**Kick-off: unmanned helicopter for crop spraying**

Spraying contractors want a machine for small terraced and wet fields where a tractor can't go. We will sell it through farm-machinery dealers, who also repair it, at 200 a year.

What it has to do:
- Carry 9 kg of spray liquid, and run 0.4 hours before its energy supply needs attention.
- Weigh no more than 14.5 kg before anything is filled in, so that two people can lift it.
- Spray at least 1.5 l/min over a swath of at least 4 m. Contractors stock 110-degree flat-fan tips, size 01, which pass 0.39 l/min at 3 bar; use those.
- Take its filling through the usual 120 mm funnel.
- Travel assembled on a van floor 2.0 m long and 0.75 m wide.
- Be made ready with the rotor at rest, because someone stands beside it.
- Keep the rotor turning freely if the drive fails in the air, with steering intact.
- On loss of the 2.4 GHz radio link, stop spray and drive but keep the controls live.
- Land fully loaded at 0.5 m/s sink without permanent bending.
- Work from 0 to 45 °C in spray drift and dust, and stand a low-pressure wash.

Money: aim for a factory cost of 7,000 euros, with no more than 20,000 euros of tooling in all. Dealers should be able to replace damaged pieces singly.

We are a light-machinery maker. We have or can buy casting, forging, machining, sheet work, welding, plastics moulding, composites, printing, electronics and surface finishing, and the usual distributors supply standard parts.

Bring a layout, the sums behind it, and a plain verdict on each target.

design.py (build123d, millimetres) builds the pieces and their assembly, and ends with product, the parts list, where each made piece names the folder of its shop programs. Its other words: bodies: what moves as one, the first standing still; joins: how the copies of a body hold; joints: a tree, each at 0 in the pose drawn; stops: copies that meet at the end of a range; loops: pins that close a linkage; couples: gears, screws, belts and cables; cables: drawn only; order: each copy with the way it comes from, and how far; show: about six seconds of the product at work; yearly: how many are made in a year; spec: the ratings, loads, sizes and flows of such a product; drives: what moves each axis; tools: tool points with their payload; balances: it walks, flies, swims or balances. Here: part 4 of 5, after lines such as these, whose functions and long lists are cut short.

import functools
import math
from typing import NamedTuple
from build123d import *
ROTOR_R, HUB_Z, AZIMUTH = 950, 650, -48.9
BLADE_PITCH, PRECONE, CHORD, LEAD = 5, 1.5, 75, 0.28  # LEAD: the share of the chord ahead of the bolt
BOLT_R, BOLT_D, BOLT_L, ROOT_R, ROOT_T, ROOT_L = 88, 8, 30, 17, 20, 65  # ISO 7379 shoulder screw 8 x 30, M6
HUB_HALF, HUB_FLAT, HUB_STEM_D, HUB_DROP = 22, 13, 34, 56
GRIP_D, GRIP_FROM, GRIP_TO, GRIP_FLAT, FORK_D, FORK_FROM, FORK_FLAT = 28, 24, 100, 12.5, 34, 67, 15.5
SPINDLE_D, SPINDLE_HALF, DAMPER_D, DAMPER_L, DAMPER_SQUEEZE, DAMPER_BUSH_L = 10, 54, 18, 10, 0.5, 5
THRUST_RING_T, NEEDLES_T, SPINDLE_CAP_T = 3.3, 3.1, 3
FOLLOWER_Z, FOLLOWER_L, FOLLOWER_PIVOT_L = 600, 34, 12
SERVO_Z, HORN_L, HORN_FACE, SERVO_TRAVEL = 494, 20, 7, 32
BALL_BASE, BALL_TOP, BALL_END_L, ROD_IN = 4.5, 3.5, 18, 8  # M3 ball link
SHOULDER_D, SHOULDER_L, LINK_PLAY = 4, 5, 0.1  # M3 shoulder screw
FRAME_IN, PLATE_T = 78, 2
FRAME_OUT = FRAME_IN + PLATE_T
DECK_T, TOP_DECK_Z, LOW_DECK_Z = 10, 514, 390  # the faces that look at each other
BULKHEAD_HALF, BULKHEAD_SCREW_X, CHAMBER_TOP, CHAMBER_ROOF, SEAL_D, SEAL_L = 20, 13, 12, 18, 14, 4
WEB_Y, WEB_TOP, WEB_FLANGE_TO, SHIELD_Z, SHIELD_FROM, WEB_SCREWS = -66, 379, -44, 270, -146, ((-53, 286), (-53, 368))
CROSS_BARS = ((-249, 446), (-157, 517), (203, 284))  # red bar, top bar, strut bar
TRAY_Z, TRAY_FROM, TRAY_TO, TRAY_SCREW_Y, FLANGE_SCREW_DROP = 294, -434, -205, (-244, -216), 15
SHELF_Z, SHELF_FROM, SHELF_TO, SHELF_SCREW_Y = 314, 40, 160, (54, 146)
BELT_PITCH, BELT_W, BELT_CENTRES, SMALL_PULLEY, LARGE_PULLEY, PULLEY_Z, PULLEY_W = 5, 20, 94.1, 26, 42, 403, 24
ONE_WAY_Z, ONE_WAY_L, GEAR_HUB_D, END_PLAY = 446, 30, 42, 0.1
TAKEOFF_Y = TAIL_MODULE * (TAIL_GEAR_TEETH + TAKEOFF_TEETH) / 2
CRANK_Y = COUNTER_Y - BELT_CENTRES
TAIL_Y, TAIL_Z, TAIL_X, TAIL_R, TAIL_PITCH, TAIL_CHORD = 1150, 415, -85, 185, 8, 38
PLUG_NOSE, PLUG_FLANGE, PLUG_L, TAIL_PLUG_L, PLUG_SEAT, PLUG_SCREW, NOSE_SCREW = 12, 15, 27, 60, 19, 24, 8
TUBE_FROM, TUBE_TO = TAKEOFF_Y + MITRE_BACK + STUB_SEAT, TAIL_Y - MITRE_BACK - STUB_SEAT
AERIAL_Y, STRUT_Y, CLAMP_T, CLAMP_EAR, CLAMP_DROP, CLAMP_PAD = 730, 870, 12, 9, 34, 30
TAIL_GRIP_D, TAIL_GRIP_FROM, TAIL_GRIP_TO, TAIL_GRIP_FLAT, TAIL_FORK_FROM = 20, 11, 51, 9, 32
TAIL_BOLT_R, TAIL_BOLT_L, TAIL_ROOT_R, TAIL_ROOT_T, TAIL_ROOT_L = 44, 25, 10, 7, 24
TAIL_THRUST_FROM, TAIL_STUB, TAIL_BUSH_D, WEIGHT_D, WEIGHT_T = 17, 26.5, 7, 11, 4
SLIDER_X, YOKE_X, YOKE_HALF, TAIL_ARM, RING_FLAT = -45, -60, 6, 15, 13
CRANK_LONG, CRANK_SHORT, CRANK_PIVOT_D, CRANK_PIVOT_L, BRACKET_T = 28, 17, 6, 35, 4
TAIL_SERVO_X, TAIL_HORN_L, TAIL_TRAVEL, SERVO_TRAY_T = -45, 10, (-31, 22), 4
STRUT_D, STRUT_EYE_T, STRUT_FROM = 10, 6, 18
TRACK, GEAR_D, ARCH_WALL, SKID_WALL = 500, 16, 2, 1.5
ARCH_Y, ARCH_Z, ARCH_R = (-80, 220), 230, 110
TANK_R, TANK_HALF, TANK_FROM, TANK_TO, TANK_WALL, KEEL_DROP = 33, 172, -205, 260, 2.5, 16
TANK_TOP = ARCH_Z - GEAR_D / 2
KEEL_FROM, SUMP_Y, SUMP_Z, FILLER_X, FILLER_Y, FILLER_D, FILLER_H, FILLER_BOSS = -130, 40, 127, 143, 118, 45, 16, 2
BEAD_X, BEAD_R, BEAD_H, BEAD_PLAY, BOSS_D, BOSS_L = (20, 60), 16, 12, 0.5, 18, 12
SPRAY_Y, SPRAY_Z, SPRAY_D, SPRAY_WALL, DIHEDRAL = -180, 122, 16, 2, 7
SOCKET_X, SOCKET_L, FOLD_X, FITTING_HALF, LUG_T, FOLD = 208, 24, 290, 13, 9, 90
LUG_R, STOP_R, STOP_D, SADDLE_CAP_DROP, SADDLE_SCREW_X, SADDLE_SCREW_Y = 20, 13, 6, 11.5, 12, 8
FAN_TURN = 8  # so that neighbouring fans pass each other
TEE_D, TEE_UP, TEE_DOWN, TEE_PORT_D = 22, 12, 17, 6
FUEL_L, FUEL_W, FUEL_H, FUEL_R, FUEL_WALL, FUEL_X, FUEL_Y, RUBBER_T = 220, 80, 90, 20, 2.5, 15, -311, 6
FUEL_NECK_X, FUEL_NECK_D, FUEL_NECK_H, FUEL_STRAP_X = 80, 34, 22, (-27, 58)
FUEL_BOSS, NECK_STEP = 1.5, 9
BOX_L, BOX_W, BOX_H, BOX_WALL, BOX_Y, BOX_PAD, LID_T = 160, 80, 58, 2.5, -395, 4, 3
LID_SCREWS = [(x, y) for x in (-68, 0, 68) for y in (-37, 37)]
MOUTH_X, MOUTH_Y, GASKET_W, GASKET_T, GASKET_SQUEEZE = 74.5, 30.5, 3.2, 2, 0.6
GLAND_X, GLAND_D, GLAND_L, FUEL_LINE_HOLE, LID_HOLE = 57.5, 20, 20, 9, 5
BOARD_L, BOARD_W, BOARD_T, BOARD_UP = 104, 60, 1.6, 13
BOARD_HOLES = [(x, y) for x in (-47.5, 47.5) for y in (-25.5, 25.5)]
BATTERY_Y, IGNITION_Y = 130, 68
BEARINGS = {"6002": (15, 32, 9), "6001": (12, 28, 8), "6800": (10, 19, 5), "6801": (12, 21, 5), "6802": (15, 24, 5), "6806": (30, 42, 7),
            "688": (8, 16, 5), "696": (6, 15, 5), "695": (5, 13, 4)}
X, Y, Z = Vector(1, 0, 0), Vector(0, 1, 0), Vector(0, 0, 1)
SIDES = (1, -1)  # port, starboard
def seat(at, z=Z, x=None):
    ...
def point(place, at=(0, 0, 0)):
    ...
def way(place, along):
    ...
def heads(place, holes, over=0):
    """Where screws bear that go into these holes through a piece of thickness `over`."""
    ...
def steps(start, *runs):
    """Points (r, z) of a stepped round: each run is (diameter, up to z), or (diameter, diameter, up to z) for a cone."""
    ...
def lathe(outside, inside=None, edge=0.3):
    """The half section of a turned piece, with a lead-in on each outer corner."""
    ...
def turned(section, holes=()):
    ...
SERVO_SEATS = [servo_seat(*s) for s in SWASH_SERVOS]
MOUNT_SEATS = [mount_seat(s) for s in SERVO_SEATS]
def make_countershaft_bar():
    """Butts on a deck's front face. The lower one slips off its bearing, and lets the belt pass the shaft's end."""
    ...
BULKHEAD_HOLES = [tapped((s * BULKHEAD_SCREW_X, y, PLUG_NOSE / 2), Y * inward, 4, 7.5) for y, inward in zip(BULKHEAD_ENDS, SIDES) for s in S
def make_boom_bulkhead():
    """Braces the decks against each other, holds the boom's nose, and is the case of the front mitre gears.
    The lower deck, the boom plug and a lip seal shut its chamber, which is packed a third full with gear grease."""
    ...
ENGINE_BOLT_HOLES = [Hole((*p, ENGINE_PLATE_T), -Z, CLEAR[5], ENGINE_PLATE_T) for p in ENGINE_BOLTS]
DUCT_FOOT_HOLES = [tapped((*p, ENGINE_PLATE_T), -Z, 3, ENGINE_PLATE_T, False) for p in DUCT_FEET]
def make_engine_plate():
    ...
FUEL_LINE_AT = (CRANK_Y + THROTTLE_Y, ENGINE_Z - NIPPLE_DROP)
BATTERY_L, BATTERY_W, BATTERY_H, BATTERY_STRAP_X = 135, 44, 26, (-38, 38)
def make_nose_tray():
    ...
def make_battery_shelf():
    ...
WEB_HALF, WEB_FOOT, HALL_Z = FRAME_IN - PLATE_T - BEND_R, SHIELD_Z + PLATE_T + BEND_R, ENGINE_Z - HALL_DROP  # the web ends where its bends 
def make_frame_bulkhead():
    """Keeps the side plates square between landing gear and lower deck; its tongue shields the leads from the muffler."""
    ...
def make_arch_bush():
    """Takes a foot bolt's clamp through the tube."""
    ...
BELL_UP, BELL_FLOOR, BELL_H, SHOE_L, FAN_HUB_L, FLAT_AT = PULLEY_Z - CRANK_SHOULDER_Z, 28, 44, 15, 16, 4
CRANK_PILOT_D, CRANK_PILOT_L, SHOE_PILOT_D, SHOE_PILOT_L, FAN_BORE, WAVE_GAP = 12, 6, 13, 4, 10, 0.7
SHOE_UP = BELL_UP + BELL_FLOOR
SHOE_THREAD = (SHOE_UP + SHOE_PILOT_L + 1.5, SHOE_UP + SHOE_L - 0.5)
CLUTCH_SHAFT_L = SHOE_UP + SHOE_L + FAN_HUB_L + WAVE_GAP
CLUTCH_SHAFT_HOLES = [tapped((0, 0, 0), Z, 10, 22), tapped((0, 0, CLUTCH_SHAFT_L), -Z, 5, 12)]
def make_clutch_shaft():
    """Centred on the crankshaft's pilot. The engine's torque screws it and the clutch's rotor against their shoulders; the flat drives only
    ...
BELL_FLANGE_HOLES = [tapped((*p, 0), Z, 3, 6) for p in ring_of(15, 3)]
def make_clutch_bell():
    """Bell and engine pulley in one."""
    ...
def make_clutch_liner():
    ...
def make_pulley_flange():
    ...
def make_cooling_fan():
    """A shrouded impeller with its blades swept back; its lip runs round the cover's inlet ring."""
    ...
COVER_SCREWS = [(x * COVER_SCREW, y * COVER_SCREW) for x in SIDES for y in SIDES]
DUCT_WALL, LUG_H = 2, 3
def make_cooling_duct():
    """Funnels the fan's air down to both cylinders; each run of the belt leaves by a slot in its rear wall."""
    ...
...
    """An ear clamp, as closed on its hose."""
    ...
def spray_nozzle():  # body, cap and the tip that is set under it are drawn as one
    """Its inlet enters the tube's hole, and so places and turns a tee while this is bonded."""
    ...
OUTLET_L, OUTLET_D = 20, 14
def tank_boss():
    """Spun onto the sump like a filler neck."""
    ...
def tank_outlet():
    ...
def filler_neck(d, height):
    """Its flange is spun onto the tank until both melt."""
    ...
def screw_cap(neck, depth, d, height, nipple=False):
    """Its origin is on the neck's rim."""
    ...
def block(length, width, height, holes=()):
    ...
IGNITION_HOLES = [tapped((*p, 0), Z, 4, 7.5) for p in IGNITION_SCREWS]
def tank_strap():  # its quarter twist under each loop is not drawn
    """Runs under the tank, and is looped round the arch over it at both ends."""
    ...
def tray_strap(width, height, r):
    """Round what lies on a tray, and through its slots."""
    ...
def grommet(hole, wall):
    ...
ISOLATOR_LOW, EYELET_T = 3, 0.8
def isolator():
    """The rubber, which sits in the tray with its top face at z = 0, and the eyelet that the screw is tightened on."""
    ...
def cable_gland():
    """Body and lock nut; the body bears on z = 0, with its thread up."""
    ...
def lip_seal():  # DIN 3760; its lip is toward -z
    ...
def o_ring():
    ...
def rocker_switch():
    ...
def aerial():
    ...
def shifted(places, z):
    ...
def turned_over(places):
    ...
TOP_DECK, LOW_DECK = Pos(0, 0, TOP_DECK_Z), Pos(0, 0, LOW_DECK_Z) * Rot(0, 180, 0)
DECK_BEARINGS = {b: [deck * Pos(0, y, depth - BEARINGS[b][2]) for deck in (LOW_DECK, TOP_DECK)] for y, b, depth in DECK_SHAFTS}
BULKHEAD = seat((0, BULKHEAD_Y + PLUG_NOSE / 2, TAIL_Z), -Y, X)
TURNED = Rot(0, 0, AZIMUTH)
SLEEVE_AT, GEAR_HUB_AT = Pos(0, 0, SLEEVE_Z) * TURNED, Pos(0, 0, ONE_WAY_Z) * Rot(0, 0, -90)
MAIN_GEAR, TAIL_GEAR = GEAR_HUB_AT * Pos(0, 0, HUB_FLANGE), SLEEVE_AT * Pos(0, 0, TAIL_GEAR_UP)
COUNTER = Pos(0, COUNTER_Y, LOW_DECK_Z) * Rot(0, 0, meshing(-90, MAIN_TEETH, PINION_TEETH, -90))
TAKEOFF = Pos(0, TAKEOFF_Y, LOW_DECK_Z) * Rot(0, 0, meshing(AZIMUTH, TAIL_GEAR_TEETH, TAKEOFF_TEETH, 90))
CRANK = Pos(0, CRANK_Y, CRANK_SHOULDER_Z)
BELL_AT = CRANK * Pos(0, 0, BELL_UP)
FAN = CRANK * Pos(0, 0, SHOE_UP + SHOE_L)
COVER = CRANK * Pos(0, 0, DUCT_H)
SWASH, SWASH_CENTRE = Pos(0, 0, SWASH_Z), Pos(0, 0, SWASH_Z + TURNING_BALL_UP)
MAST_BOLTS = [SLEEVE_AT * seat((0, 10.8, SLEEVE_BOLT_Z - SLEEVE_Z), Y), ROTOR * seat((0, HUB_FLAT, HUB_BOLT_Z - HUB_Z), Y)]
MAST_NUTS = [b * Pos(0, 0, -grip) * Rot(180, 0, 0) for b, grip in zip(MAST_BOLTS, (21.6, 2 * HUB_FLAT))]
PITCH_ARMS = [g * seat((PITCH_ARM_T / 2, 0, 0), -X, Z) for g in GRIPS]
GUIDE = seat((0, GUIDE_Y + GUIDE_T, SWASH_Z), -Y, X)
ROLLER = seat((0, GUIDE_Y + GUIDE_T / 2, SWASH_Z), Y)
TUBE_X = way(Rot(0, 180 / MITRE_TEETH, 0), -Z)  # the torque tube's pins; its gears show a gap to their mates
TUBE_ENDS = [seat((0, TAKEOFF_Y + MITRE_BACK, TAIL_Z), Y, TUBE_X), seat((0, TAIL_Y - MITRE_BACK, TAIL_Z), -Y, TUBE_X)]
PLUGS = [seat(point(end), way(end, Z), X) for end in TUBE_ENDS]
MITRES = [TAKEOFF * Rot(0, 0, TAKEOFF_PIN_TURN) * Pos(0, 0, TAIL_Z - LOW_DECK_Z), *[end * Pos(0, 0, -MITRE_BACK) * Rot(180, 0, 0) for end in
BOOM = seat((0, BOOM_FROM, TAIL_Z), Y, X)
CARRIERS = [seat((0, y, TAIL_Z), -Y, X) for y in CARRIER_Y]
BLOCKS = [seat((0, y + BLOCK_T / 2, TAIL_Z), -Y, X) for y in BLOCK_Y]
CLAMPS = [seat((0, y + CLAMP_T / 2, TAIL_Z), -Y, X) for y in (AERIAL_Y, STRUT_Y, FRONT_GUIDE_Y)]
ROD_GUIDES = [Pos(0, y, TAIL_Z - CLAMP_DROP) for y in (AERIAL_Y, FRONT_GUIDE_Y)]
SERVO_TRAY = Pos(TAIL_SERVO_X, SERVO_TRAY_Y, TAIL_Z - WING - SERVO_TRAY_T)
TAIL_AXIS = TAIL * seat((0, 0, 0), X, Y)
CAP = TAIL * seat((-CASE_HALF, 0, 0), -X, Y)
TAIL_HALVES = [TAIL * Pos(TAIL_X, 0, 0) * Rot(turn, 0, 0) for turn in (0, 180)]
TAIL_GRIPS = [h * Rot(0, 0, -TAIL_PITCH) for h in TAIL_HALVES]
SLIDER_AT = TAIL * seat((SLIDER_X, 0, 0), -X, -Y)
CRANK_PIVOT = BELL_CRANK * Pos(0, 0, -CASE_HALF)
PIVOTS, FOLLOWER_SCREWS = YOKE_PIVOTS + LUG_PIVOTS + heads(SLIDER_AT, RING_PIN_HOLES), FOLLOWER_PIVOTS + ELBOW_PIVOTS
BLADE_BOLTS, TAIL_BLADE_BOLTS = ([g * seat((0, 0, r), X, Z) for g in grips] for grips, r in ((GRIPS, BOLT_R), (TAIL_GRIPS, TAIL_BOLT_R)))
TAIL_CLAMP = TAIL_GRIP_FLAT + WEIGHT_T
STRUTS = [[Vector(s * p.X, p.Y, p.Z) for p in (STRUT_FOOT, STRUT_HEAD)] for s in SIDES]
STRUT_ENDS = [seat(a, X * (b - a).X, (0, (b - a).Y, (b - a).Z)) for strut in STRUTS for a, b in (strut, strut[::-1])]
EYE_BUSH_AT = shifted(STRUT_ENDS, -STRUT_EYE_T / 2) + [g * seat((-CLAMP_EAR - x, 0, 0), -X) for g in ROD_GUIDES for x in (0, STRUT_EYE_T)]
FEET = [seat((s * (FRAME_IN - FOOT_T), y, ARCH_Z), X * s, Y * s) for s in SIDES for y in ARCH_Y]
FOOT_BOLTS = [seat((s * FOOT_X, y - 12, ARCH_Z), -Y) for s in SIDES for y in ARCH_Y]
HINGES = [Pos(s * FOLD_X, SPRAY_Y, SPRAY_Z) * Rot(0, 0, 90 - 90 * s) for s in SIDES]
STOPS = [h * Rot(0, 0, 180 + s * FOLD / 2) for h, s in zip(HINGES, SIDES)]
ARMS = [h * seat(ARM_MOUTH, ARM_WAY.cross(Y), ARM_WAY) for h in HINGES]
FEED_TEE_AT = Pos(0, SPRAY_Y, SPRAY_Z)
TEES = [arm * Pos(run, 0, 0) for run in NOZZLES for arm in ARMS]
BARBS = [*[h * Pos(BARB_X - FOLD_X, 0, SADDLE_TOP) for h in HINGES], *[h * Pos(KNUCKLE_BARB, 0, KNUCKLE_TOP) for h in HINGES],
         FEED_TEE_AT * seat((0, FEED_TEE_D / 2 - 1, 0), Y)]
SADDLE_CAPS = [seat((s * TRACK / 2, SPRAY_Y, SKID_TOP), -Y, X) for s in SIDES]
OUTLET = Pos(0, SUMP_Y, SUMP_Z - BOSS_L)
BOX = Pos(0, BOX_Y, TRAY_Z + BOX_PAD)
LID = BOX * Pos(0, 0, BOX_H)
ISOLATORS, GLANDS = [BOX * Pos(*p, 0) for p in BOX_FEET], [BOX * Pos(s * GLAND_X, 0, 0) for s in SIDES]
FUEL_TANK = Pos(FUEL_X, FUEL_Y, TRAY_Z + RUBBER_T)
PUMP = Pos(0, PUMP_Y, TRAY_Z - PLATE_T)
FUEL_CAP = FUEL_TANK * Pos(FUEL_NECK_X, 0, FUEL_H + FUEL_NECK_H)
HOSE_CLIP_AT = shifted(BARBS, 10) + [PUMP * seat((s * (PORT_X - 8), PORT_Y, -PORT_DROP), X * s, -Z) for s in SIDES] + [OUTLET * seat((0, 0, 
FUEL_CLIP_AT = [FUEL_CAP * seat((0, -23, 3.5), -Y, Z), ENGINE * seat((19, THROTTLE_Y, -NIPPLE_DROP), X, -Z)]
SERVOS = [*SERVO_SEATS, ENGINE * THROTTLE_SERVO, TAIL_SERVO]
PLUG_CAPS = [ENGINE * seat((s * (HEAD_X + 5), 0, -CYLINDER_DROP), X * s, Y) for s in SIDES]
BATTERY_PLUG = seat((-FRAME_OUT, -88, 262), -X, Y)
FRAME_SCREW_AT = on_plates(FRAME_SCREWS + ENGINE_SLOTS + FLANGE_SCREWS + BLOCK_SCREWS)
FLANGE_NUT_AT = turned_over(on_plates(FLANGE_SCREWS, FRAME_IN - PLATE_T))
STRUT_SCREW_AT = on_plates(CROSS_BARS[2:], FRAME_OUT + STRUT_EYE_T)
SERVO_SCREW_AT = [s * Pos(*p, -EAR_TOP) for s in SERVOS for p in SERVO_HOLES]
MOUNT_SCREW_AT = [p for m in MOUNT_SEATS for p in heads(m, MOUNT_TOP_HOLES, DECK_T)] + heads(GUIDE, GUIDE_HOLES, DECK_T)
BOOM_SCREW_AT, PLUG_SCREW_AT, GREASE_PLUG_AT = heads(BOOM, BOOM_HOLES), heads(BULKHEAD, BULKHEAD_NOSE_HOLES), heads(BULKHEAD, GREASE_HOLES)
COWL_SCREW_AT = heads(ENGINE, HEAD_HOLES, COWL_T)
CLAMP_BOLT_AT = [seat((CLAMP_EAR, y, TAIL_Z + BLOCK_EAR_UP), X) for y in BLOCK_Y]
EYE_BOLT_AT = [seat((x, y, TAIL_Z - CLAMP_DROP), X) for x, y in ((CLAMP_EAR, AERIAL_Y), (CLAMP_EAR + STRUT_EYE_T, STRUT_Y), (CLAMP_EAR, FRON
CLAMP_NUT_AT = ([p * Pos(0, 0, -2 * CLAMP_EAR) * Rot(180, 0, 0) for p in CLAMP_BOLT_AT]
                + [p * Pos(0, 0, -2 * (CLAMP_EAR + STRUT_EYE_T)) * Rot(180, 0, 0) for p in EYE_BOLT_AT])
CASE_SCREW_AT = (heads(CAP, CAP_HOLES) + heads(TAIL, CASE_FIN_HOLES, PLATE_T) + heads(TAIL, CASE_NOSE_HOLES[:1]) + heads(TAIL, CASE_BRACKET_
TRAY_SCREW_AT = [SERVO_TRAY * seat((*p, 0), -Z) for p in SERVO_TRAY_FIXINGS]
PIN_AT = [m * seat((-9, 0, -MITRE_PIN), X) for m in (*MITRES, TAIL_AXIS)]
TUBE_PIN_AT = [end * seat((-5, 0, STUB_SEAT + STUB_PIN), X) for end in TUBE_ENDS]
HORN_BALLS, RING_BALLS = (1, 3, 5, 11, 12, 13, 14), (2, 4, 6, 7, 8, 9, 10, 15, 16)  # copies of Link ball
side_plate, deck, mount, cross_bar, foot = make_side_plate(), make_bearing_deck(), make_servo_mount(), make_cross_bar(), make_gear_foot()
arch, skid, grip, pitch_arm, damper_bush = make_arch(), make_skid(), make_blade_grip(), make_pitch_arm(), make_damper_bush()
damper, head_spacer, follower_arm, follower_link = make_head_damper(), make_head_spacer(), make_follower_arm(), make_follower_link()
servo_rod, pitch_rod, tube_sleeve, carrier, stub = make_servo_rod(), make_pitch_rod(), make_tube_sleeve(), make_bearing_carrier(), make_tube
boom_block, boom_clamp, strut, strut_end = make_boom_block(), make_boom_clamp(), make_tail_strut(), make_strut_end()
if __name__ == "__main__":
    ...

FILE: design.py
    tail_grip, tail_collar, tail_bush, tail_link = make_tail_grip(), make_tail_thrust_collar(), make_tail_blade_bush(), make_tail_link()
    saddle, knuckle, arm_tube, friction_washer = make_boom_saddle(), make_arm_knuckle(), make_arm_tube(), make_friction_washer()
    nozzle_tee, end_tee, pad, spindle_cap = make_nozzle_tee(), make_end_tee(), make_tank_pad(), make_spindle_cap()
    bar, arch_bush, eye_bush, saddle_cap, thrust_ring = make_countershaft_bar(), make_arch_bush(), make_eye_bush(), make_saddle_cap(), make_thrust_ring()
    rings = {name: bearing(name) for name in BEARINGS}
    thrust, tail_thrust, swash_ball, (ball, ball_end) = thrust_bearing(9, 17, NEEDLES_T), thrust_bearing(5, 13, NEEDLES_T), spherical_bearing(), ball_link()
    servo, horn, mitre, cap, barb, nozzle = servo_case(), servo_output(HORN_L), mitre_gear(8), plug_cap(), hose_barb(), spray_nozzle()
    main_blade, tail_blade, carrier_ring, (box_rubber, eyelet), (gland, gland_nut) = main_rotor_blade(), tail_rotor_blade(), o_ring(), isolator(), cable_gland()
    pivot, follower_screw, blade_bolt, tail_bolt, crank_screw = (shoulder_screw(*size) for size in SHOULDER_SCREWS.values())
    washer_m3, washer_m6, spring_washer, clip, fuel_clip = washer(3.2, 7, 0.5), washer(6.4, 12, 1.6), washer(6.4, 14, 1.5), hose_clip(8), hose_clip(5)
    gear_pin, tube_pin, stop_pin, short_tapper, long_tapper = spring_pin(2.5, 18), spring_pin(2.5, 10), dowel(STOP_D, 2 * LUG_T), tapping_screw(6.5), tapping_screw(9.5)
    foot_tapper, wide_strap, fuel_strap, battery_strap = tapping_screw(19), tank_strap(), tray_strap(FUEL_W, RUBBER_T + FUEL_H, FUEL_R), tray_strap(BATTERY_W, RUBBER_T + BATTERY_H, 0.5)
    grip_bearings = [g * Pos(0, 0, z) for g in GRIPS for z in (GRIP_FROM, SPINDLE_HALF - 5)]
    tail_grip_bearings = [g * Pos(0, 0, z) for g in TAIL_GRIPS for z in (TAIL_GRIP_FROM, TAIL_STUB - TAIL_GRIP_BEARING_W)]
    plug_bearings = [p * Pos(0, 0, z) for p in PLUGS for z in (0, PLUG_SEAT - 5 - END_PLAY)]
    shaft_bearings = shifted([TAIL_AXIS], CASE_FLOOR) + shifted([CAP], CAP_SEAT_AT)
    slider_bearings = [SLIDER_AT * Pos(0, 0, z) for z in (-5, 0)]
    bell_bearings = [BELL_AT, BELL_AT * Pos(0, 0, BELL_FLOOR - 5)]
    assembly = Compound(children=[
        *[seat((x, 0, 0), X, Y) * side_plate for x in (FRAME_IN, -FRAME_OUT)],  # Side plate
        *[p * deck for p in (LOW_DECK, TOP_DECK)],  # Bearing deck
        *[p * bar for p in (LOW_DECK, TOP_DECK)],  # Countershaft bar
        BULKHEAD * make_boom_bulkhead(),  # Boom bulkhead-1
        *[p * cap_screw(4, 16) for p in heads(BULKHEAD, BULKHEAD_HOLES, DECK_T)],  # Bulkhead screw, thread lock
        Pos(0, TAKEOFF_Y, TAIL_Z + CHAMBER_TOP) * lip_seal(),  # Shaft seal-1
        *[p * button_screw(4, 6) for p in GREASE_PLUG_AT],  # Grease plug, thread lock
        ENGINE * make_engine_plate(),  # Engine plate-1
        seat((-FRAME_IN, *CROSS_BARS[0]), X) * cross_bar,  # Red cross bar-1
        *[seat((-FRAME_IN, *p), X) * cross_bar for p in CROSS_BARS[1:]],  # Cross bar
        Pos(0, 0, TRAY_Z) * make_nose_tray(),  # Nose tray-1
        Pos(0, 0, SHELF_Z) * make_battery_shelf(),  # Battery shelf-1
        Pos(0, 0, 0) * make_frame_bulkhead(),  # Frame bulkhead-1
        seat((0, WEB_Y, HALL_Z), Y) * grommet(FUEL_LINE_HOLE, PLATE_T),  # Bulkhead grommet-1
        *[p * button_screw(4, 10) for p in FRAME_SCREW_AT],  # Frame screw, thread lock
        *[p * lock_nut(4) for p in FLANGE_NUT_AT],  # Tray nut
        *[p * foot for p in FEET],  # Gear foot
        *[Pos(0, y, 0) * arch for y in ARCH_Y],  # Arch
        *[Pos(s * TRACK / 2, 0, 0) * skid for s in SIDES],  # Skid
        *[p * arch_bush for p in shifted(FOOT_BOLTS, -12 - GEAR_D / 2)],  # Arch bush
        *[p * cap_screw(4, 30) for p in FOOT_BOLTS],  # Foot bolt
        *[p * Pos(0, 0, -24) * Rot(180, 0, 0) * lock_nut(4) for p in FOOT_BOLTS],  # Foot nut

        ENGINE * engine(),  # Engine-1
        ENGINE * crankshaft(),  # Crankshaft-1
        THROTTLE_LEVER * throttle_lever(),  # Throttle lever-1
        *[p * cap_screw(5, 14) for p in heads(ENGINE, ENGINE_BOLT_HOLES)],  # Engine screw, thread lock
        ENGINE * muffler(),  # Muffler-1
        *[p * cap_screw(4, 12) for p in heads(ENGINE, EXHAUST_HOLES, 5)],  # Muffler screw, thread lock
        *[p * cap for p in PLUG_CAPS],  # Plug cap
        ENGINE * make_port_cowl(),  # Port cowl-1
        ENGINE * make_starboard_cowl(),  # Starboard cowl-1
        *[p * button_screw(4, 8) for p in COWL_SCREW_AT],  # Cowl screw, thread lock
        ENGINE * seat((0, CARB_FRONT, -CARB_DROP), -Y, -X) * air_filter(),  # Air filter-1
        CRANK * make_clutch_shaft(),  # Clutch shaft-1
        BELL_AT * make_clutch_bell(),  # Clutch bell-1
        BELL_AT * Pos(0, 0, BELL_FLOOR) * make_clutch_liner(),  # Clutch liner-1
        *[p * rings["6802"][0] for p in bell_bearings],  # Bell bearing inner ring
        *[p * rings["6802"][1] for p in bell_bearings],  # Bell bearing outer ring
        BELL_AT * Pos(0, 0, -PLATE_T) * make_pulley_flange(),  # Pulley flange-1
        *[p * button_screw(3, 6) for p in heads(BELL_AT, BELL_FLANGE_HOLES, PLATE_T)],  # Flange screw, thread lock
        CRANK * Pos(0, 0, SHOE_UP) * clutch_shoes(),  # Clutch shoes-1
        FAN * make_cooling_fan(),  # Cooling fan-1
        FAN * Pos(0, 0, FAN_HUB_L) * washer(10.5, 20, 0.5),  # Fan wave washer-1
        CRANK * Pos(0, 0, CLUTCH_SHAFT_L) * washer(5.3, 20, 1.5),  # Fan washer-1
        CRANK * Pos(0, 0, CLUTCH_SHAFT_L + 1.5) * cap_screw(5, 12),  # Fan screw, thread lock-1
        CRANK * make_cooling_duct(),  # Cooling duct-1
        *[p * button_screw(3, 8) for p in heads(ENGINE, DUCT_FOOT_HOLES, LUG_H)],  # Duct screw, thread lock
        COVER * make_fan_cover(),  # Fan cover-1
        *[COVER * Pos(*p, LUG_H) * long_tapper for p in COVER_SCREWS],  # Cover screw
        Pos(0, CRANK_Y, PULLEY_Z + (PULLEY_W - BELT_W) / 2) * drive_belt(),  # Drive belt-1

        COUNTER * make_countershaft(),  # Countershaft-1

        COUNTER * Pos(0, 0, PULLEY_UP) * make_large_pulley(),  # Large pulley-1
        COUNTER * seat((-12, 0, PULLEY_PIN_UP), X) * spring_pin(4, 24),  # Pulley pin-1
        *[p * rings["6001"][0] for p in DECK_BEARINGS["6001"]],  # Countershaft bearing inner ring
        *[p * rings["6001"][1] for p in DECK_BEARINGS["6001"]],  # Countershaft bearing outer ring
        TAKEOFF * make_takeoff_shaft(),  # Takeoff shaft-1
        TAKEOFF * make_takeoff_spacer(),  # Takeoff spacer-1
        *[p * rings["688"][0] for p in DECK_BEARINGS["688"] + plug_bearings + slider_bearings],  # Tail drive bearing inner ring
        *[p * rings["688"][1] for p in DECK_BEARINGS["688"] + plug_bearings + slider_bearings],  # Tail drive bearing outer ring
        *[p * mitre for p in MITRES],  # Mitre gear
        TAIL_AXIS * mitre_gear(6),  # Tail mitre gear-1
        *[p * gear_pin for p in PIN_AT],  # Gear pin
        Pos(0, 0, MAST_Z) * TURNED * make_mast(),  # Mast-1
        *[p * rings["6002"][0] for p in DECK_BEARINGS["6002"]],  # Mast bearing inner ring
        *[p * rings["6002"][1] for p in DECK_BEARINGS["6002"]],  # Mast bearing outer ring
        SLEEVE_AT * make_mast_sleeve(),  # Mast sleeve-1
        TAIL_GEAR * make_tail_drive_gear(),  # Tail drive gear-1
        *[p * button_screw(3, 10) for p in heads(TAIL_GEAR, TAIL_GEAR_HOLES)],  # Tail gear screw, thread lock
        GEAR_HUB_AT * washer(RACE_D, 32, ONE_WAY_L),  # One-way clutch-1
        GEAR_HUB_AT * make_gear_hub(),  # Gear hub-1
        MAIN_GEAR * make_main_gear(),  # Main gear-1
        *[p * button_screw(4, 12) for p in heads(MAIN_GEAR, MAIN_GEAR_HOLES)],  # Main gear screw, thread lock
        Pos(0, 0, SLEEVE_TOP) * make_mast_spacer(),  # Mast spacer-1
        MAST_BOLTS[0] * cap_screw(5, 30),  # Sleeve bolt-1
        MAST_BOLTS[1] * cap_screw(5, 35),  # Hub bolt-1
        *[p * lock_nut(5) for p in MAST_NUTS],  # Mast nut

        ROTOR * make_rotor_hub(),  # Rotor hub-1
        ROTOR * seat((0, 0, 0), X) * make_spindle(),  # Spindle-1
        *[p * damper for p in shifted(GRIPS, HUB_HALF - DAMPER_L - DAMPER_SQUEEZE)],  # Head damper
        *[p * damper_bush for p in shifted(GRIPS, HUB_HALF - DAMPER_BUSH_L)],  # Damper bush
        *[p * head_spacer for p in shifted(GRIPS, HUB_HALF)],  # Head spacer
        *[p * grip for p in GRIPS],  # Blade grip
        *[p * rings["6800"][0] for p in grip_bearings],  # Light bearing inner ring
        *[p * rings["6800"][1] for p in grip_bearings],  # Light bearing outer ring
        *[p * thrust_ring for p in shifted(GRIPS, SPINDLE_HALF)],  # Thrust ring
        *[p * thrust[0] for p in shifted(GRIPS, NEEDLES_FROM)],  # Thrust bearing shaft washer
        *[p * thrust[1] for p in shifted(GRIPS, NEEDLES_FROM)],  # Thrust bearing housing washer
        *[p * spindle_cap for p in shifted(GRIPS, SPINDLE_HALF)],  # Spindle cap
        *[p * cap_screw(6, 20) for p in shifted(GRIPS, SPINDLE_HALF + SPINDLE_CAP_L)],  # Spindle screw, thread lock
        *[p * pitch_arm for p in PITCH_ARMS],  # Pitch arm
        *[p * cap_screw(3, 10) for arm in PITCH_ARMS for p in heads(arm, PITCH_ARM_HOLES)],  # Pitch arm screw, thread lock
        *[p * Rot(0, -PRECONE, 0) * main_blade for p in BLADE_BOLTS],  # Main rotor blade
        *[p * blade_bolt for p in shifted(BLADE_BOLTS, FORK_FLAT - BOLT_L)],  # Blade bolt
        *[p * washer_m6 for p in shifted(turned_over(BLADE_BOLTS), FORK_FLAT)],  # Blade washer
        *[p * lock_nut(6) for p in shifted(turned_over(BLADE_BOLTS), FORK_FLAT + 1.6)],  # Blade nut

        SWASH_CENTRE * swash_ball[0],  # Swash ball-1
        SWASH_CENTRE * swash_ball[1],  # Swash ball race-1
        SWASH * TURNED * make_swash_turning_ring(),  # Swash turning ring-1
        SWASH * make_swash_fixed_ring(),  # Swash fixed ring-1
        SWASH * Pos(0, 0, -3.5) * rings["6806"][0],  # Swash bearing inner ring-1
        SWASH * Pos(0, 0, -3.5) * rings["6806"][1],  # Swash bearing outer ring-1
        SWASH * seat((0, FIXED_ARM_R - GUIDE_PIN_HOLE.depth + 1, 0), Y) * dowel(4, 32),  # Guide pin-1
        ROLLER * make_guide_roller(),  # Guide roller-1
        GUIDE * make_swash_guide(),  # Swash guide-1
        *[h * seat((0, HUB_FLAT + LINK_PLAY + FOLLOWER_W, FOLLOWER_Z - HUB_Z), -Y, X) * follower_arm for h in HALVES],  # Follower arm
        *[seat(point(link[0]), span(link), way(h, Y).cross(span(link))) * follower_link for link, h in zip(FOLLOWER_LINKS, HALVES)],  # Follower link
        *[p * follower_screw for p in FOLLOWER_SCREWS],  # Follower screw, thread lock
        *[p * mount for p in MOUNT_SEATS],  # Servo mount
        *[p * cap_screw(3, 16) for p in MOUNT_SCREW_AT],  # Mount screw, thread lock
        *[p * servo for p in SERVOS[:4]],  # Servo
        *[p * horn for p in (*SERVO_SEATS, THROTTLE_HORN)],  # Servo output
        TAIL_SERVO * servo,  # Tail servo-1
        TAIL_HORN * servo_output(TAIL_HORN_L),  # Tail servo output-1
        *[p * button_screw(3, 8) for p in SERVO_SCREW_AT],  # Servo screw, thread lock
        *[p * ball for p in BALLS],  # Link ball
        *[p * ball_end for p in BALL_ENDS],  # Ball end
        *[BALLS[k - 1] * Pos(0, 0, BALL_TOP) * cap_screw(3, 12) for k in HORN_BALLS],  # Horn ball screw, thread lock
        *[BALLS[k - 1] * Pos(0, 0, BALL_TOP) * cap_screw(3, 14) for k in RING_BALLS],  # Ring ball screw, thread lock
        *[rod_seat(link) * servo_rod for link in SERVO_LINKS],  # Servo rod
        *[rod_seat(link) * pitch_rod for link in PITCH_LINKS],  # Pitch rod
        rod_seat(PUSHROD_LINK) * make_pushrod(),  # Pushrod-1
        rod_seat(THROTTLE_LINK) * make_throttle_rod(),  # Throttle rod-1

        BOOM * make_tail_boom(),  # Tail boom-1
        PLUGS[0] * make_boom_plug(),  # Boom plug-1
        *[p * button_screw(3, 10) for p in PLUG_SCREW_AT],  # Plug screw, thread lock
        PLUGS[1] * make_tail_plug(),  # Tail plug-1
        *[p * carrier for p in CARRIERS],  # Bearing carrier
        *[p * carrier_ring for p in CARRIERS],  # Carrier ring
        *[p * rings["6801"][0] for p in shifted(CARRIERS, -2.5)],  # Tube bearing inner ring
        *[p * rings["6801"][1] for p in shifted(CARRIERS, -2.5)],  # Tube bearing outer ring
        *[p * tube_sleeve for p in turned_over(CARRIERS)],  # Tube sleeve
        *[p * button_screw(3, 6) for p in BOOM_SCREW_AT],  # Boom screw, thread lock
        seat((0, TUBE_FROM, TAIL_Z), Y, TUBE_X) * make_torque_tube(),  # Torque tube-1
        *[p * stub for p in TUBE_ENDS],  # Tube stub
        *[p * tube_pin for p in TUBE_PIN_AT],  # Tube pin
        *[p * boom_block for p in BLOCKS],  # Boom block
        *[p * boom_clamp for p in CLAMPS],  # Boom clamp
        *[p * cap_screw(4, 25) for p in CLAMP_BOLT_AT],  # Block bolt
        *[p * cap_screw(4, 35) for p in EYE_BOLT_AT],  # Clamp bolt
        *[p * lock_nut(4) for p in CLAMP_NUT_AT],  # Clamp nut
        SERVO_TRAY * make_tail_servo_tray(),  # Tail servo tray-1
        *[p * button_screw(3, 10) for p in TRAY_SCREW_AT],  # Servo tray screw, thread lock
        ROD_GUIDES[0] * make_pushrod_guide(),  # Pushrod guide-1
        ROD_GUIDES[1] * make_front_pushrod_guide(),  # Front pushrod guide-1
        Pos(0, AERIAL_Y, TAIL_Z + CLAMP_PAD) * make_aerial_mount(),  # Aerial mount-1
        *[p * button_screw(3, 8) for p in heads(CLAMPS[0], CLAMP_PAD_HOLES, 3)],  # Aerial screw, thread lock
        Pos(0, AERIAL_Y, TAIL_Z + CLAMP_PAD + 5.5) * aerial(),  # GPS aerial-1
        *[seat(a, b - a) * Pos(0, 0, STRUT_FROM) * strut for a, b in STRUTS],  # Tail strut
        *[p * strut_end for p in STRUT_ENDS],  # Strut end
        *[p * eye_bush for p in EYE_BUSH_AT],  # Eye bush
        *[p * button_screw(4, 14) for p in STRUT_SCREW_AT],  # Strut screw, thread lock
        TAIL * make_tail_case(),  # Tail case-1
        CAP * make_case_cap(),  # Case cap-1
        TAIL * seat((-PLATE_T / 2, 0, 0), X, Y) * make_tail_fin(),  # Tail fin-1
        TAIL * Pos(0, 0, -CRANK_DROP) * make_crank_bracket(),  # Crank bracket-1
        *[p * button_screw(3, 8) for p in CASE_SCREW_AT],  # Case screw, thread lock
        *[p * button_screw(3, 12) for p in heads(TAIL, CASE_NOSE_HOLES[1:], BRACKET_T)],  # Bracket screw, thread lock
        TAIL_AXIS * make_tail_shaft(),  # Tail shaft-1
        TAIL_AXIS * Pos(0, 0, -MITRE_TOE) * make_tail_shaft_spacer(),  # Tail shaft spacer-1
        *[p * rings["696"][0] for p in shaft_bearings],  # Tail shaft bearing inner ring
        *[p * rings["696"][1] for p in shaft_bearings],  # Tail shaft bearing outer ring
        TAIL_HALVES[0] * make_tail_hub(),  # Tail hub-1
        TAIL_HALVES[0] * seat((0, -7, 0), Y) * spring_pin(2, 14),  # Hub pin-1
        *[p * tail_grip for p in TAIL_GRIPS],  # Tail grip
        *[p * rings["695"][0] for p in tail_grip_bearings],  # Tail grip bearing inner ring
        *[p * rings["695"][1] for p in tail_grip_bearings],  # Tail grip bearing outer ring
        *[p * tail_thrust[0] for p in shifted(TAIL_GRIPS, TAIL_THRUST_FROM)],  # Tail thrust bearing shaft washer
        *[p * tail_thrust[1] for p in shifted(TAIL_GRIPS, TAIL_THRUST_FROM)],  # Tail thrust bearing housing washer
        *[p * tail_collar for p in shifted(TAIL_GRIPS, TAIL_THRUST_FROM + NEEDLES_T)],  # Tail thrust collar
        *[p * washer_m3 for p in shifted(TAIL_GRIPS, TAIL_STUB)],  # Tail grip washer
        *[p * cap_screw(3, 8) for p in shifted(TAIL_GRIPS, TAIL_STUB + 0.5)],  # Tail grip screw, thread lock
        *[p * tail_blade for p in TAIL_BLADE_BOLTS],  # Tail rotor blade
        *[p * tail_bush for p in shifted(TAIL_BLADE_BOLTS + turned_over(TAIL_BLADE_BOLTS), TAIL_ROOT_T / 2)],  # Tail blade bush
        *[p * tail_bolt for p in shifted(TAIL_BLADE_BOLTS, TAIL_CLAMP - TAIL_BOLT_L)],  # Tail blade bolt
        *[p * washer_m3 for p in shifted(turned_over(TAIL_BLADE_BOLTS), TAIL_CLAMP)],  # Tail blade washer
        *[p * lock_nut(3) for p in shifted(turned_over(TAIL_BLADE_BOLTS), TAIL_CLAMP + 0.5)],  # Tail blade nut
        SLIDER_AT * make_slider_sleeve(),  # Slider sleeve-1
        SLIDER_AT * make_slider_yoke(),  # Slider yoke-1
        SLIDER_AT * make_slider_ring(),  # Slider ring-1
        *[h * Pos(0, TAIL_ARM, YOKE_HALF + LINK_PLAY) * tail_link for h in TAIL_HALVES],  # Tail link
        BELL_CRANK * make_bell_crank(),  # Bell crank-1
        CRANK_PIVOT * crank_screw,  # Crank screw, thread lock-1
        *[p * pivot for p in PIVOTS],  # Pivot screw, thread lock

        Pos(0, 0, TANK_TOP) * make_spray_tank(),  # Spray tank-1
        Pos(FILLER_X, FILLER_Y, TANK_TOP + FILLER_BOSS) * filler_neck(FILLER_D, FILLER_H),  # Tank neck-1
        Pos(FILLER_X, FILLER_Y, TANK_TOP + FILLER_BOSS + FILLER_H) * screw_cap(FILLER_D, 13, 52, 17),  # Tank cap-1
        Pos(0, SUMP_Y, SUMP_Z) * tank_boss(),  # Tank boss-1
        OUTLET * tank_outlet(),  # Tank outlet-1
        *[Pos(0, y, 0) * wide_strap for y in ARCH_Y],  # Tank strap
        PUMP * spray_pump(),  # Spray pump-1
        *[p * button_screw(4, 10) for p in heads(PUMP, PUMP_HOLES, PLATE_T)],  # Pump screw, thread lock
        seat((-SOCKET_X - SOCKET_L, SPRAY_Y, SPRAY_Z), X, Y) * make_centre_tube(),  # Centre tube-1
        FEED_TEE_AT * make_feed_tee(),  # Feed tee-1
        *[p * saddle for p in HINGES],  # Boom saddle
        *[p * saddle_cap for p in SADDLE_CAPS],  # Saddle cap
        *[p * cap_screw(3, 20) for c in SADDLE_CAPS for p in heads(c, SADDLE_CAP_HOLES)],  # Saddle screw, thread lock
        *[p * Pos(STOP_R, 0, LUG_Z) * stop_pin for p in STOPS],  # Stop pin
        *[p * friction_washer for p in shifted(STOPS, LUG_Z + LUG_T)],  # Friction washer
        *[p * knuckle for p in HINGES],  # Arm knuckle
        *[p * spring_washer for p in shifted(HINGES, KNUCKLE_LUG_Z + LUG_T)],  # Hinge spring washer
        *[p * cap_screw(6, 30) for p in shifted(HINGES, KNUCKLE_LUG_Z + LUG_T + 1.5)],  # Hinge bolt
        *[p * seat((0, 0, LUG_Z), -Z) * lock_nut(6) for p in HINGES],  # Hinge nut
        *[p * seat((-SOCKET_L, 0, 0), X, Y) * arm_tube for p in ARMS],  # Arm tube
        *[p * nozzle_tee for p in TEES[:2]],  # Nozzle tee
        *[p * end_tee for p in TEES[2:]],  # End tee
        *[p * Rot(0, 0, FAN_TURN) * nozzle for p in shifted([*TEES, FEED_TEE_AT], -TEE_DOWN)],  # Nozzle
        *[p * barb for p in BARBS],  # Hose barb
        *[p * clip for p in HOSE_CLIP_AT],  # Hose clip

        Pos(0, FUEL_Y, TRAY_Z) * pad,  # Tank pad-1
        FUEL_TANK * make_fuel_tank(),  # Fuel tank-1
        FUEL_TANK * Pos(FUEL_NECK_X, 0, FUEL_H + FUEL_BOSS) * filler_neck(FUEL_NECK_D, FUEL_NECK_H - FUEL_BOSS),  # Fuel neck-1
        FUEL_CAP * screw_cap(FUEL_NECK_D, 18, 42, 27, True),  # Fuel cap-1
        *[p * fuel_clip for p in FUEL_CLIP_AT],  # Fuel line clip
        *[Pos(x, FUEL_Y, TRAY_Z) * fuel_strap for x in FUEL_STRAP_X],  # Fuel tank strap
        seat((FRAME_IN, *FUEL_LINE_AT), X) * grommet(FUEL_LINE_HOLE, PLATE_T),  # Fuel line grommet-1
        *[p * box_rubber for p in ISOLATORS],  # Box isolator
        *[p * eyelet for p in ISOLATORS],  # Isolator eyelet
        BOX * make_electronics_box(),  # Electronics box-1
        *[p * foot_tapper for p in shifted(turned_over(ISOLATORS), BOX_PAD + PLATE_T + ISOLATOR_LOW + EYELET_T)],  # Box screw
        *[p * gland for p in GLANDS],  # Cable gland
        *[p * gland_nut for p in shifted(GLANDS, BOX_WALL)],  # Gland nut
        BOX * seat((*VENT_AT, 0), -Z) * turned(lathe(steps(0, (12.7, 0.3)), edge=0)),  # Box vent-1
        BOX * seat(SWITCH_AT, X, Y) * rocker_switch(),  # Main switch-1
        BOX * Pos(0, 0, BOARD_UP) * make_power_board(),  # Power board-1
        *[BOX * Pos(*p, BOARD_UP + BOARD_T) * short_tapper for p in BOARD_HOLES],  # Board screw
        LID * Pos(0, 0, GASKET_SQUEEZE - GASKET_T) * make_lid_gasket(),  # Lid gasket-1
        LID * make_box_lid(),  # Box lid-1
        LID * Pos(RECEIVER_LEAD_X, 0, 0) * grommet(LID_HOLE, LID_T),  # Lid grommet-1
        *[LID * Pos(*p, LID_T) * long_tapper for p in LID_SCREWS],  # Lid screw
        LID * seat((-12, 0, 0), -Z, X) * block(44, 36, 20),  # Flight controller-1
        LID * Pos(RECEIVER_X, 0, LID_T) * block(42, 25, 13),  # Receiver-1
        Pos(0, BATTERY_Y, SHELF_Z) * pad,  # Battery pad-1
        Pos(0, BATTERY_Y, SHELF_Z + RUBBER_T) * block(BATTERY_L, BATTERY_W, BATTERY_H),  # Battery-1
        *[Pos(x, BATTERY_Y, SHELF_Z) * battery_strap for x in BATTERY_STRAP_X],  # Battery strap
        BATTERY_PLUG * block(32, 16, 8),  # Battery plug-1
        Pos(0, IGNITION_Y, SHELF_Z) * block(70, 40, 22, IGNITION_HOLES),  # Ignition module-1
        *[p * button_screw(4, 8) for p in heads(Pos(0, IGNITION_Y, SHELF_Z), IGNITION_HOLES, PLATE_T)],  # Ignition screw, thread lock
    ])


# ======== The product
ALLOY, STRONG, SHEET, STEEL = "aluminium 6061-T6", "aluminium 7075-T6", "aluminium 5052-H32", "alloy steel 42CrMo4"
GROUND, STAINLESS, RACE, ACETAL = "hardened shaft steel", "stainless steel 303", "stainless steel 420", "acetal (POM)"
BLACK, GREY, RED, BRIGHT = "black anodised aluminium", "#3b3c40 anodised aluminium", "#c2302c anodised aluminium", "aluminium"
LOCK = ", thread lock"
MADE = {
    (STRONG, GREY): ["Side plate", "Tail fin"],
    (ALLOY, BLACK): ["Bearing deck", "Countershaft bar", "Boom bulkhead", "Engine plate", "Cross bar", "Gear foot", "Servo mount", "Swash guide", "Boom plug", "Tail plug", "Boom block",
                     "Boom clamp", "Tail servo tray", "Tail case", "Case cap", "Crank bracket", "Mast spacer"],
    (STRONG, BLACK): ["Rotor hub", "Blade grip", "Pitch arm", "Tail grip", "Slider yoke", "Slider ring", "Bell crank", "Pushrod", "Clutch bell", "Large pulley"],
    (STRONG, BRIGHT): ["Swash turning ring", "Swash fixed ring", "Follower arm", "Follower link", "Arch bush", "Eye bush"],
    (SHEET, BLACK): ["Nose tray", "Battery shelf", "Frame bulkhead", "Port cowl", "Starboard cowl", "Pulley flange"],
    (ALLOY, "#e4e2da paint"): ["Arch", "Skid"],  # bent in T4; the welded gear is aged to T6
    (ALLOY, "#e6dfcb paint"): ["Tail boom", "Tail strut"],
    (ALLOY, BRIGHT): ["Torque tube", "Bearing carrier"],
    (ALLOY, RED): ["Centre tube", "Arm tube", "Boom saddle", "Saddle cap", "Arm knuckle", "Feed tee", "Nozzle tee", "End tee"],
    (STEEL, "blackened steel"): ["Clutch shaft", "Countershaft", "Takeoff shaft", "Tube stub", "Tail hub", "Thrust ring", "Spindle cap", "Gear hub", "Tail thrust collar"],
    ("case-hardening steel 16MnCr5", "steel"): ["Mast sleeve"],
    (GROUND, "steel"): ["Mast", "Spindle", "Tail shaft"],
    (STAINLESS, "stainless steel"): ["Servo rod", "Pitch rod", "Throttle rod", "Head spacer", "Tail blade bush", "Tail shaft spacer", "Takeoff spacer", "Tube sleeve"],
    ("phosphor bronze", "bronze"): ["Slider sleeve"],
    (ACETAL, "black plastic"): ["Main gear", "Tail drive gear", "Tail link", "Friction washer", "Guide roller", "Damper bush"],
    ("phenolic laminate", "brown plastic"): ["Clutch liner"],
    ("PA12", "#202024 plastic"): ["Cooling fan", "Cooling duct", "Fan cover", "Aerial mount", "Pushrod guide", "Front pushrod guide", "Strut end"],
    ("PA12", "#c9c8c4 paint"): ["Electronics box", "Box lid"],  # the paint seals the sintered nylon
    ("foam", "black rubber"): ["Lid gasket"],
    ("rubber NBR", "black rubber"): ["Head damper", "Tank pad"],
    ("HDPE", "#bfae82 plastic"): ["Spray tank"],
    ("HDPE", "#e3a866 plastic"): ["Fuel tank"],
    ("FR4", "green"): ["Power board"],
}
STANDARD = {
    "ISO7380 M3x6": ["Flange screw" + LOCK, "Boom screw" + LOCK],
    "ISO7380 M3x8": ["Duct screw" + LOCK, "Servo screw" + LOCK, "Aerial screw" + LOCK, "Case screw" + LOCK],
    "ISO7380 M3x10": ["Tail gear screw" + LOCK, "Servo tray screw" + LOCK, "Plug screw" + LOCK], "ISO7380 M3x12": ["Bracket screw" + LOCK],
    "ISO7380 M4x6": ["Grease plug" + LOCK], "ISO7380 M4x8": ["Ignition screw" + LOCK, "Cowl screw" + LOCK], "ISO7380 M4x10": ["Frame screw" + LOCK, "Pump screw" + LOCK],
    "ISO7380 M4x12": ["Main gear screw" + LOCK], "ISO7380 M4x14": ["Strut screw" + LOCK],
    "ISO4762 M3x8": ["Tail grip screw" + LOCK], "ISO4762 M3x10": ["Pitch arm screw" + LOCK], "ISO4762 M3x12": ["Horn ball screw" + LOCK],
    "ISO4762 M3x14": ["Ring ball screw" + LOCK], "ISO4762 M3x16": ["Mount screw" + LOCK], "ISO4762 M3x20": ["Saddle screw" + LOCK],
    "ISO4762 M4x12": ["Muffler screw" + LOCK], "ISO4762 M4x16": ["Bulkhead screw" + LOCK],
    "ISO4762 M4x25": ["Block bolt"], "ISO4762 M4x30": ["Foot bolt"], "ISO4762 M4x35": ["Clamp bolt"],
    "ISO4762 M5x12": ["Fan screw" + LOCK], "ISO4762 M5x14": ["Engine screw" + LOCK], "ISO4762 M5x30": ["Sleeve bolt"], "ISO4762 M5x35": ["Hub bolt"],
    "ISO4762 M6x20": ["Spindle screw" + LOCK], "ISO4762 M6x30": ["Hinge bolt"],
    "ISO10511 M3": ["Tail blade nut"], "ISO10511 M4": ["Tray nut", "Foot nut", "Clamp nut"], "ISO7040 M5": ["Mast nut"], "ISO7040 M6": ["Hinge nut", "Blade nut"],
    "ISO7089 M3": ["Tail grip washer", "Tail blade washer"], "ISO7089 M6": ["Blade washer"], "DIN137 M10": ["Fan wave washer"], "ORING 38x3": ["Carrier ring"],
    "ISO2338 4x32": ["Guide pin"], "ISO2338 6x18": ["Stop pin"],
    "TAPPING 2.9x6.5": ["Board screw"], "TAPPING 2.9x9.5": ["Cover screw", "Lid screw"], "TAPPING 2.9x19": ["Box screw"],
    **{"BEARING " + size: [name + " bearing inner ring", name + " bearing outer ring"] for size, name in (
        ("6002", "Mast"), ("6001", "Countershaft"), ("6800", "Light"), ("6801", "Tube"), ("688", "Tail drive"), ("696", "Tail shaft"), ("695", "Tail grip"))},
}


def unit(name, material, finish, grams, **more):
    return {"bought": name, "material": material, "finish": finish, "grams": grams, **more}


PETROL_ENGINE = "two-stroke petrol motor, flat twin 80 cm3, 5.4 kW at 9400 rpm, with carburettor, Hall speed sensor, and 12 V electric starter with its relay and 50 A fuse"
SERVO = "waterproof servo 40 x 20 with potentiometer, 12 V, 3.6 A and 3.5 N m at stall, 0.12 s per 60 deg"
FAST_SERVO = "waterproof tail servo 40 x 20 with potentiometer, 12 V, 3.1 A and 1.5 N m at stall, 0.06 s per 60 deg"
UNITS = {
    "Engine": unit(PETROL_ENGINE, "aluminium", "dark grey paint", 1980, threads=threads(ENGINE_HOLES + EXHAUST_HOLES + HEAD_HOLES)),
    "Crankshaft": unit(PETROL_ENGINE, "steel", "steel", 410, threads=[thread(True, 10, *(Z * z for z in CRANK_THREAD))]),

    "Throttle lever": unit(PETROL_ENGINE, "steel", "steel", 8, threads=[horn_thread(HORN_L)]),
    "Muffler": unit("twin-inlet canister muffler 50 x 150", "aluminium", "dark grey paint", 170),
    "Plug cap": unit("shielded spark plug cap", "silicone", "#7a2a30 plastic", 12),
    "Air filter": unit("oiled foam air filter 44 x 46 on a rubber elbow, for a 30 mm carburettor mouth", "rubber NBR", "black rubber", 45),
    "Clutch shoes": unit("centrifugal clutch rotor for a 54 mm drum, 53.2 mm at rest, with two shoes and springs, engages at 4000 rpm", "steel", "steel", 160,
                         threads=[thread(False, 12, (0, 0, SHOE_PILOT_L + 2.5), (0, 0, SHOE_L))]),
    "Main rotor blade": unit("carbon rotor blade 860 mm, 20 mm root for an 8 mm bolt, sold in matched and balanced pairs, centre of mass at 26% of the chord",
                             "carbon fibre", "white paint", 360),
    "Tail rotor blade": unit("carbon tail rotor blade 140 mm, 7 mm root for a 4 mm bolt, sold in balanced pairs", "carbon fibre", "dark grey paint", 12),
    "Shaft seal": unit("radial shaft seal DIN 3760 8 x 14 x 4", "rubber NBR", "black rubber", 1),
    "Drive belt": unit("toothed belt HTD 360-5M-20, 5 mm pitch", "rubber", "black rubber", 28),
    "One-way clutch": unit("drawn cup roller clutch HFL2530, 66 N m", "steel", "steel", 44),
    "Mitre gear": unit("hardened mitre gear, module 1.25, 20 teeth, bore 8", "steel", "blackened steel", 26),
    "Tail mitre gear": unit("hardened mitre gear, module 1.25, 20 teeth, bore 6", "steel", "blackened steel", 28),
    "Fan washer": unit("mudguard washer 5.3 x 20 x 1.5", "steel", "zinc steel", 3.4),
    "Hinge spring washer": unit("conical spring washer DIN 6796 M6", "spring steel", "zinc steel", 1.4),  # drawn flat
    **{name: unit(f"stainless coiled spring pin ISO 8750 {size}", RACE, "steel", grams)
       for name, size, grams in (("Hub pin", "2 x 14", 0.2), ("Tube pin", "2.5 x 10", 0.25), ("Gear pin", "2.5 x 18", 0.45), ("Pulley pin", "4 x 24", 1.5))},
    **{"Thrust bearing " + part: unit("needle thrust bearing AX 9 17 with thrust plate CP 9 17", "steel", "steel", grams) for part, grams in (("shaft washer", 2), ("housing washer", 1))},
    **{"Tail thrust bearing " + part: unit("needle thrust bearing AX 5 13 with thrust plate CP 5 13", "steel", "steel", grams) for part, grams in (("shaft washer", 1.3), ("housing washer", 0.7))},
    **{"Swash bearing " + part: unit("stainless sealed ball bearing S6806, 30 x 42 x 7", RACE, "steel", grams) for part, grams in (("inner ring", 9), ("outer ring", 15))},
    **{"Bell bearing " + part: unit("stainless sealed ball bearing S6802, 15 x 24 x 5", RACE, "steel", 3.5) for part in ("inner ring", "outer ring")},
    **{part: unit("stainless spherical plain bearing SGE15C", RACE, "steel", 12) for part in ("Swash ball", "Swash ball race")},
    **{name: unit(f"shoulder screw ISO 7379 {d} x {length}, M{size}, class 12.9", STEEL, "blackened steel", grams, threads=[thread(True, size, (0, 0, 0), (0, 0, -threaded))])
       for (name, (d, length, size, threaded)), grams in zip(SHOULDER_SCREWS.items(), (1.4, 2.1, 19, 3.5, 12))},
    "Link ball": unit("ball link M3 with self-locking nylon end, 7 mm ball", "stainless steel", "stainless steel", 1.2),
    "Ball end": unit("ball link M3 with self-locking nylon end, 7 mm ball", "PA6", "black plastic", 0.6, threads=[thread(False, 3, (BALL_END_L, 0, 0), (STUD_FROM - 1.5, 0, 0))]),
    "Servo": unit(SERVO, "aluminium", "black plastic", 68), "Servo output": unit(SERVO, "aluminium", "aluminium", 5, threads=[horn_thread(HORN_L)]),
    "Tail servo": unit(FAST_SERVO, "aluminium", "black plastic", 62),
    "Tail servo output": unit(FAST_SERVO, "aluminium", "aluminium", 4, threads=[horn_thread(TAIL_HORN_L)]),
    "GPS aerial": unit("GPS receiver with compass, 5 V", "ASA", "white plastic", 30),
    "Tank neck": unit("spin-weld filler neck 45 mm", "HDPE", "#bfae82 plastic", 12, threads=[thread(True, FILLER_D, (0, 0, 2), (0, 0, FILLER_H), 3)]),
    "Fuel neck": unit("spin-weld filler neck 34 mm", "HDPE", "#e3a866 plastic", 11, threads=[thread(True, FUEL_NECK_D, (0, 0, 2), (0, 0, FUEL_NECK_H - FUEL_BOSS), 3)]),
    "Tank cap": unit("vented screw cap 45 mm", "PP", "black plastic", 12, threads=[thread(False, FILLER_D, (0, 0, -13), (0, 0, 0), 3)]),
    "Fuel cap": unit("vented fuel cap 34 mm with pick-up line and filter", "PA6", "#3f9a45 plastic", 20, threads=[thread(False, FUEL_NECK_D, (0, 0, -18), (0, 0, 0), 3)]),
    "Tank boss": unit("spin-weld boss M14 x 1.5", "HDPE", "#bfae82 plastic", 4, threads=[thread(False, OUTLET_D, (0, 0, -BOSS_L), (0, 0, TANK_WALL), 1.5)]),
    "Tank outlet": unit("tank outlet M14 x 1.5 with sealing ring and strainer, for 6 mm hose", "PP", "black plastic", 6,
                        threads=[thread(True, OUTLET_D, (0, 0, 0), (0, 0, BOSS_L + 2), 1.5)]),
    "Hose clip": unit("ear clamp for 8 mm hose", "stainless steel", "stainless steel", 0.8),
    "Fuel line clip": unit("ear clamp for 5 mm hose", "stainless steel", "stainless steel", 0.4),
    "Tank strap": unit("polyester strap 20 mm with cam buckle, 1.2 kN", "fabric", "black fabric", 45),
    "Fuel tank strap": unit("hook and loop strap 12 mm", "fabric", "#5a4630 fabric", 5),
    "Battery strap": unit("hook and loop strap 12 mm, short", "fabric", "black fabric", 3),
    "Spray pump": unit("diaphragm pump 12 V 3 A, 2 l/min, 3.5 bar, with shut-off valves", "PP", "#1d1b1b plastic", 430, threads=threads(PUMP_HOLES)),
    "Nozzle": unit("flat fan nozzle 110-01 with anti-drip valve, M8, with sealing ring", "acetal", "#4a1a1c plastic", 3, threads=[thread(True, 8, (0, 0, 0), (0, 0, 8))]),
    "Hose barb": unit("hose barb M6 for 6 mm hose, with sealing ring", "stainless steel", "#8a4a38 paint", 4, threads=[thread(True, 6, (0, 0, 0), (0, 0, -6))]),
    **{name: unit("grommet 9 x 6", "rubber", "black rubber", 0.4) for name in ("Fuel line grommet", "Bulkhead grommet")},
    "Box isolator": unit("anti-vibration grommet 12 x 9 for an 8 mm hole", "silicone", "black rubber", 0.8),
    "Isolator eyelet": unit("flanged eyelet 3.1 x 4.5 x 9", "brass", "brass", 1.1),
    "Cable gland": unit("cable gland M20 x 1.5, IP68, with a five-hole seal", "PA6", "black plastic", 8, threads=[thread(True, GLAND_D, (0, 0, 0), (0, 0, 9), 1.5)]),
    "Gland nut": unit("gland lock nut M20 x 1.5", "PA6", "black plastic", 1.2, threads=[thread(False, GLAND_D, (0, 0, 0), (0, 0, 5), 1.5)]),
    "Box vent": unit("self-adhesive membrane vent 12.7 mm on a polyester backing, IP67", "PET", "white plastic", 0.1),
    "Main switch": unit("sealed snap-in rocker switch 21 x 15 with gasket, IP65", "PA6", "black plastic", 5),
    "Lid grommet": unit("sealing grommet 5 x 2", "rubber", "black rubber", 0.2),
    "Flight controller": unit("helicopter flight controller with gyros, barometer and governor, 5 V 2 W", "ABS", "black plastic", 40),
    "Receiver": unit("waterproof receiver 2.4 GHz, 5 V", "ABS", "#3a2c30 plastic", 14),
    "Battery": unit("lithium polymer battery 11.1 V 4 Ah with 60 A protection board and thermistor", "PVC", "#28282c plastic", 330),
    "Battery plug": unit("XT60 plug and socket", "PA6", "#e09a3c plastic", 9),
    "Ignition module": unit("twin electronic ignition 6 to 14 V 0.7 A", "aluminium", "aluminium", 125, threads=threads(IGNITION_HOLES)),
}
pieces = {name: {"folder": name.lower().replace(" ", "_"), "material": material, "finish": finish} for (material, finish), names in MADE.items() for name in names}
pieces["Red cross bar"] = {**pieces["Cross bar"], "finish": RED}
pieces["Battery pad"] = pieces["Tank pad"]
pieces["Clutch shaft"]["threads"] = threads(CLUTCH_SHAFT_HOLES) + [thread(True, 12, *(Z * z for z in SHOE_THREAD))]
pieces |= {name: {"bought": standard} for standard, names in STANDARD.items() for name in names} | UNITS


def of(name, *numbers):
    return [f"{name}-{k}" for k in numbers or (1,)]


def upto(name, last, first=1):
    return of(name, *range(first, last + 1))


def ones(*names):
    return [name + "-1" for name in names]


def inner(name, *numbers):
    return of(name + " bearing inner ring", *numbers)


def outer(name, *numbers):
    return of(name + " bearing outer ring", *numbers)


def ball_screw(k):
    name, balls = ("Horn", HORN_BALLS) if k in HORN_BALLS else ("Ring", RING_BALLS)
    return f"{name} ball screw{LOCK}-{balls.index(k) + 1}"


def studs(*numbers):
    return of("Link ball", *numbers) + [ball_screw(k) for k in numbers]


PIVOT, FOLLOWER_SCREW = "Pivot screw" + LOCK, "Follower screw" + LOCK
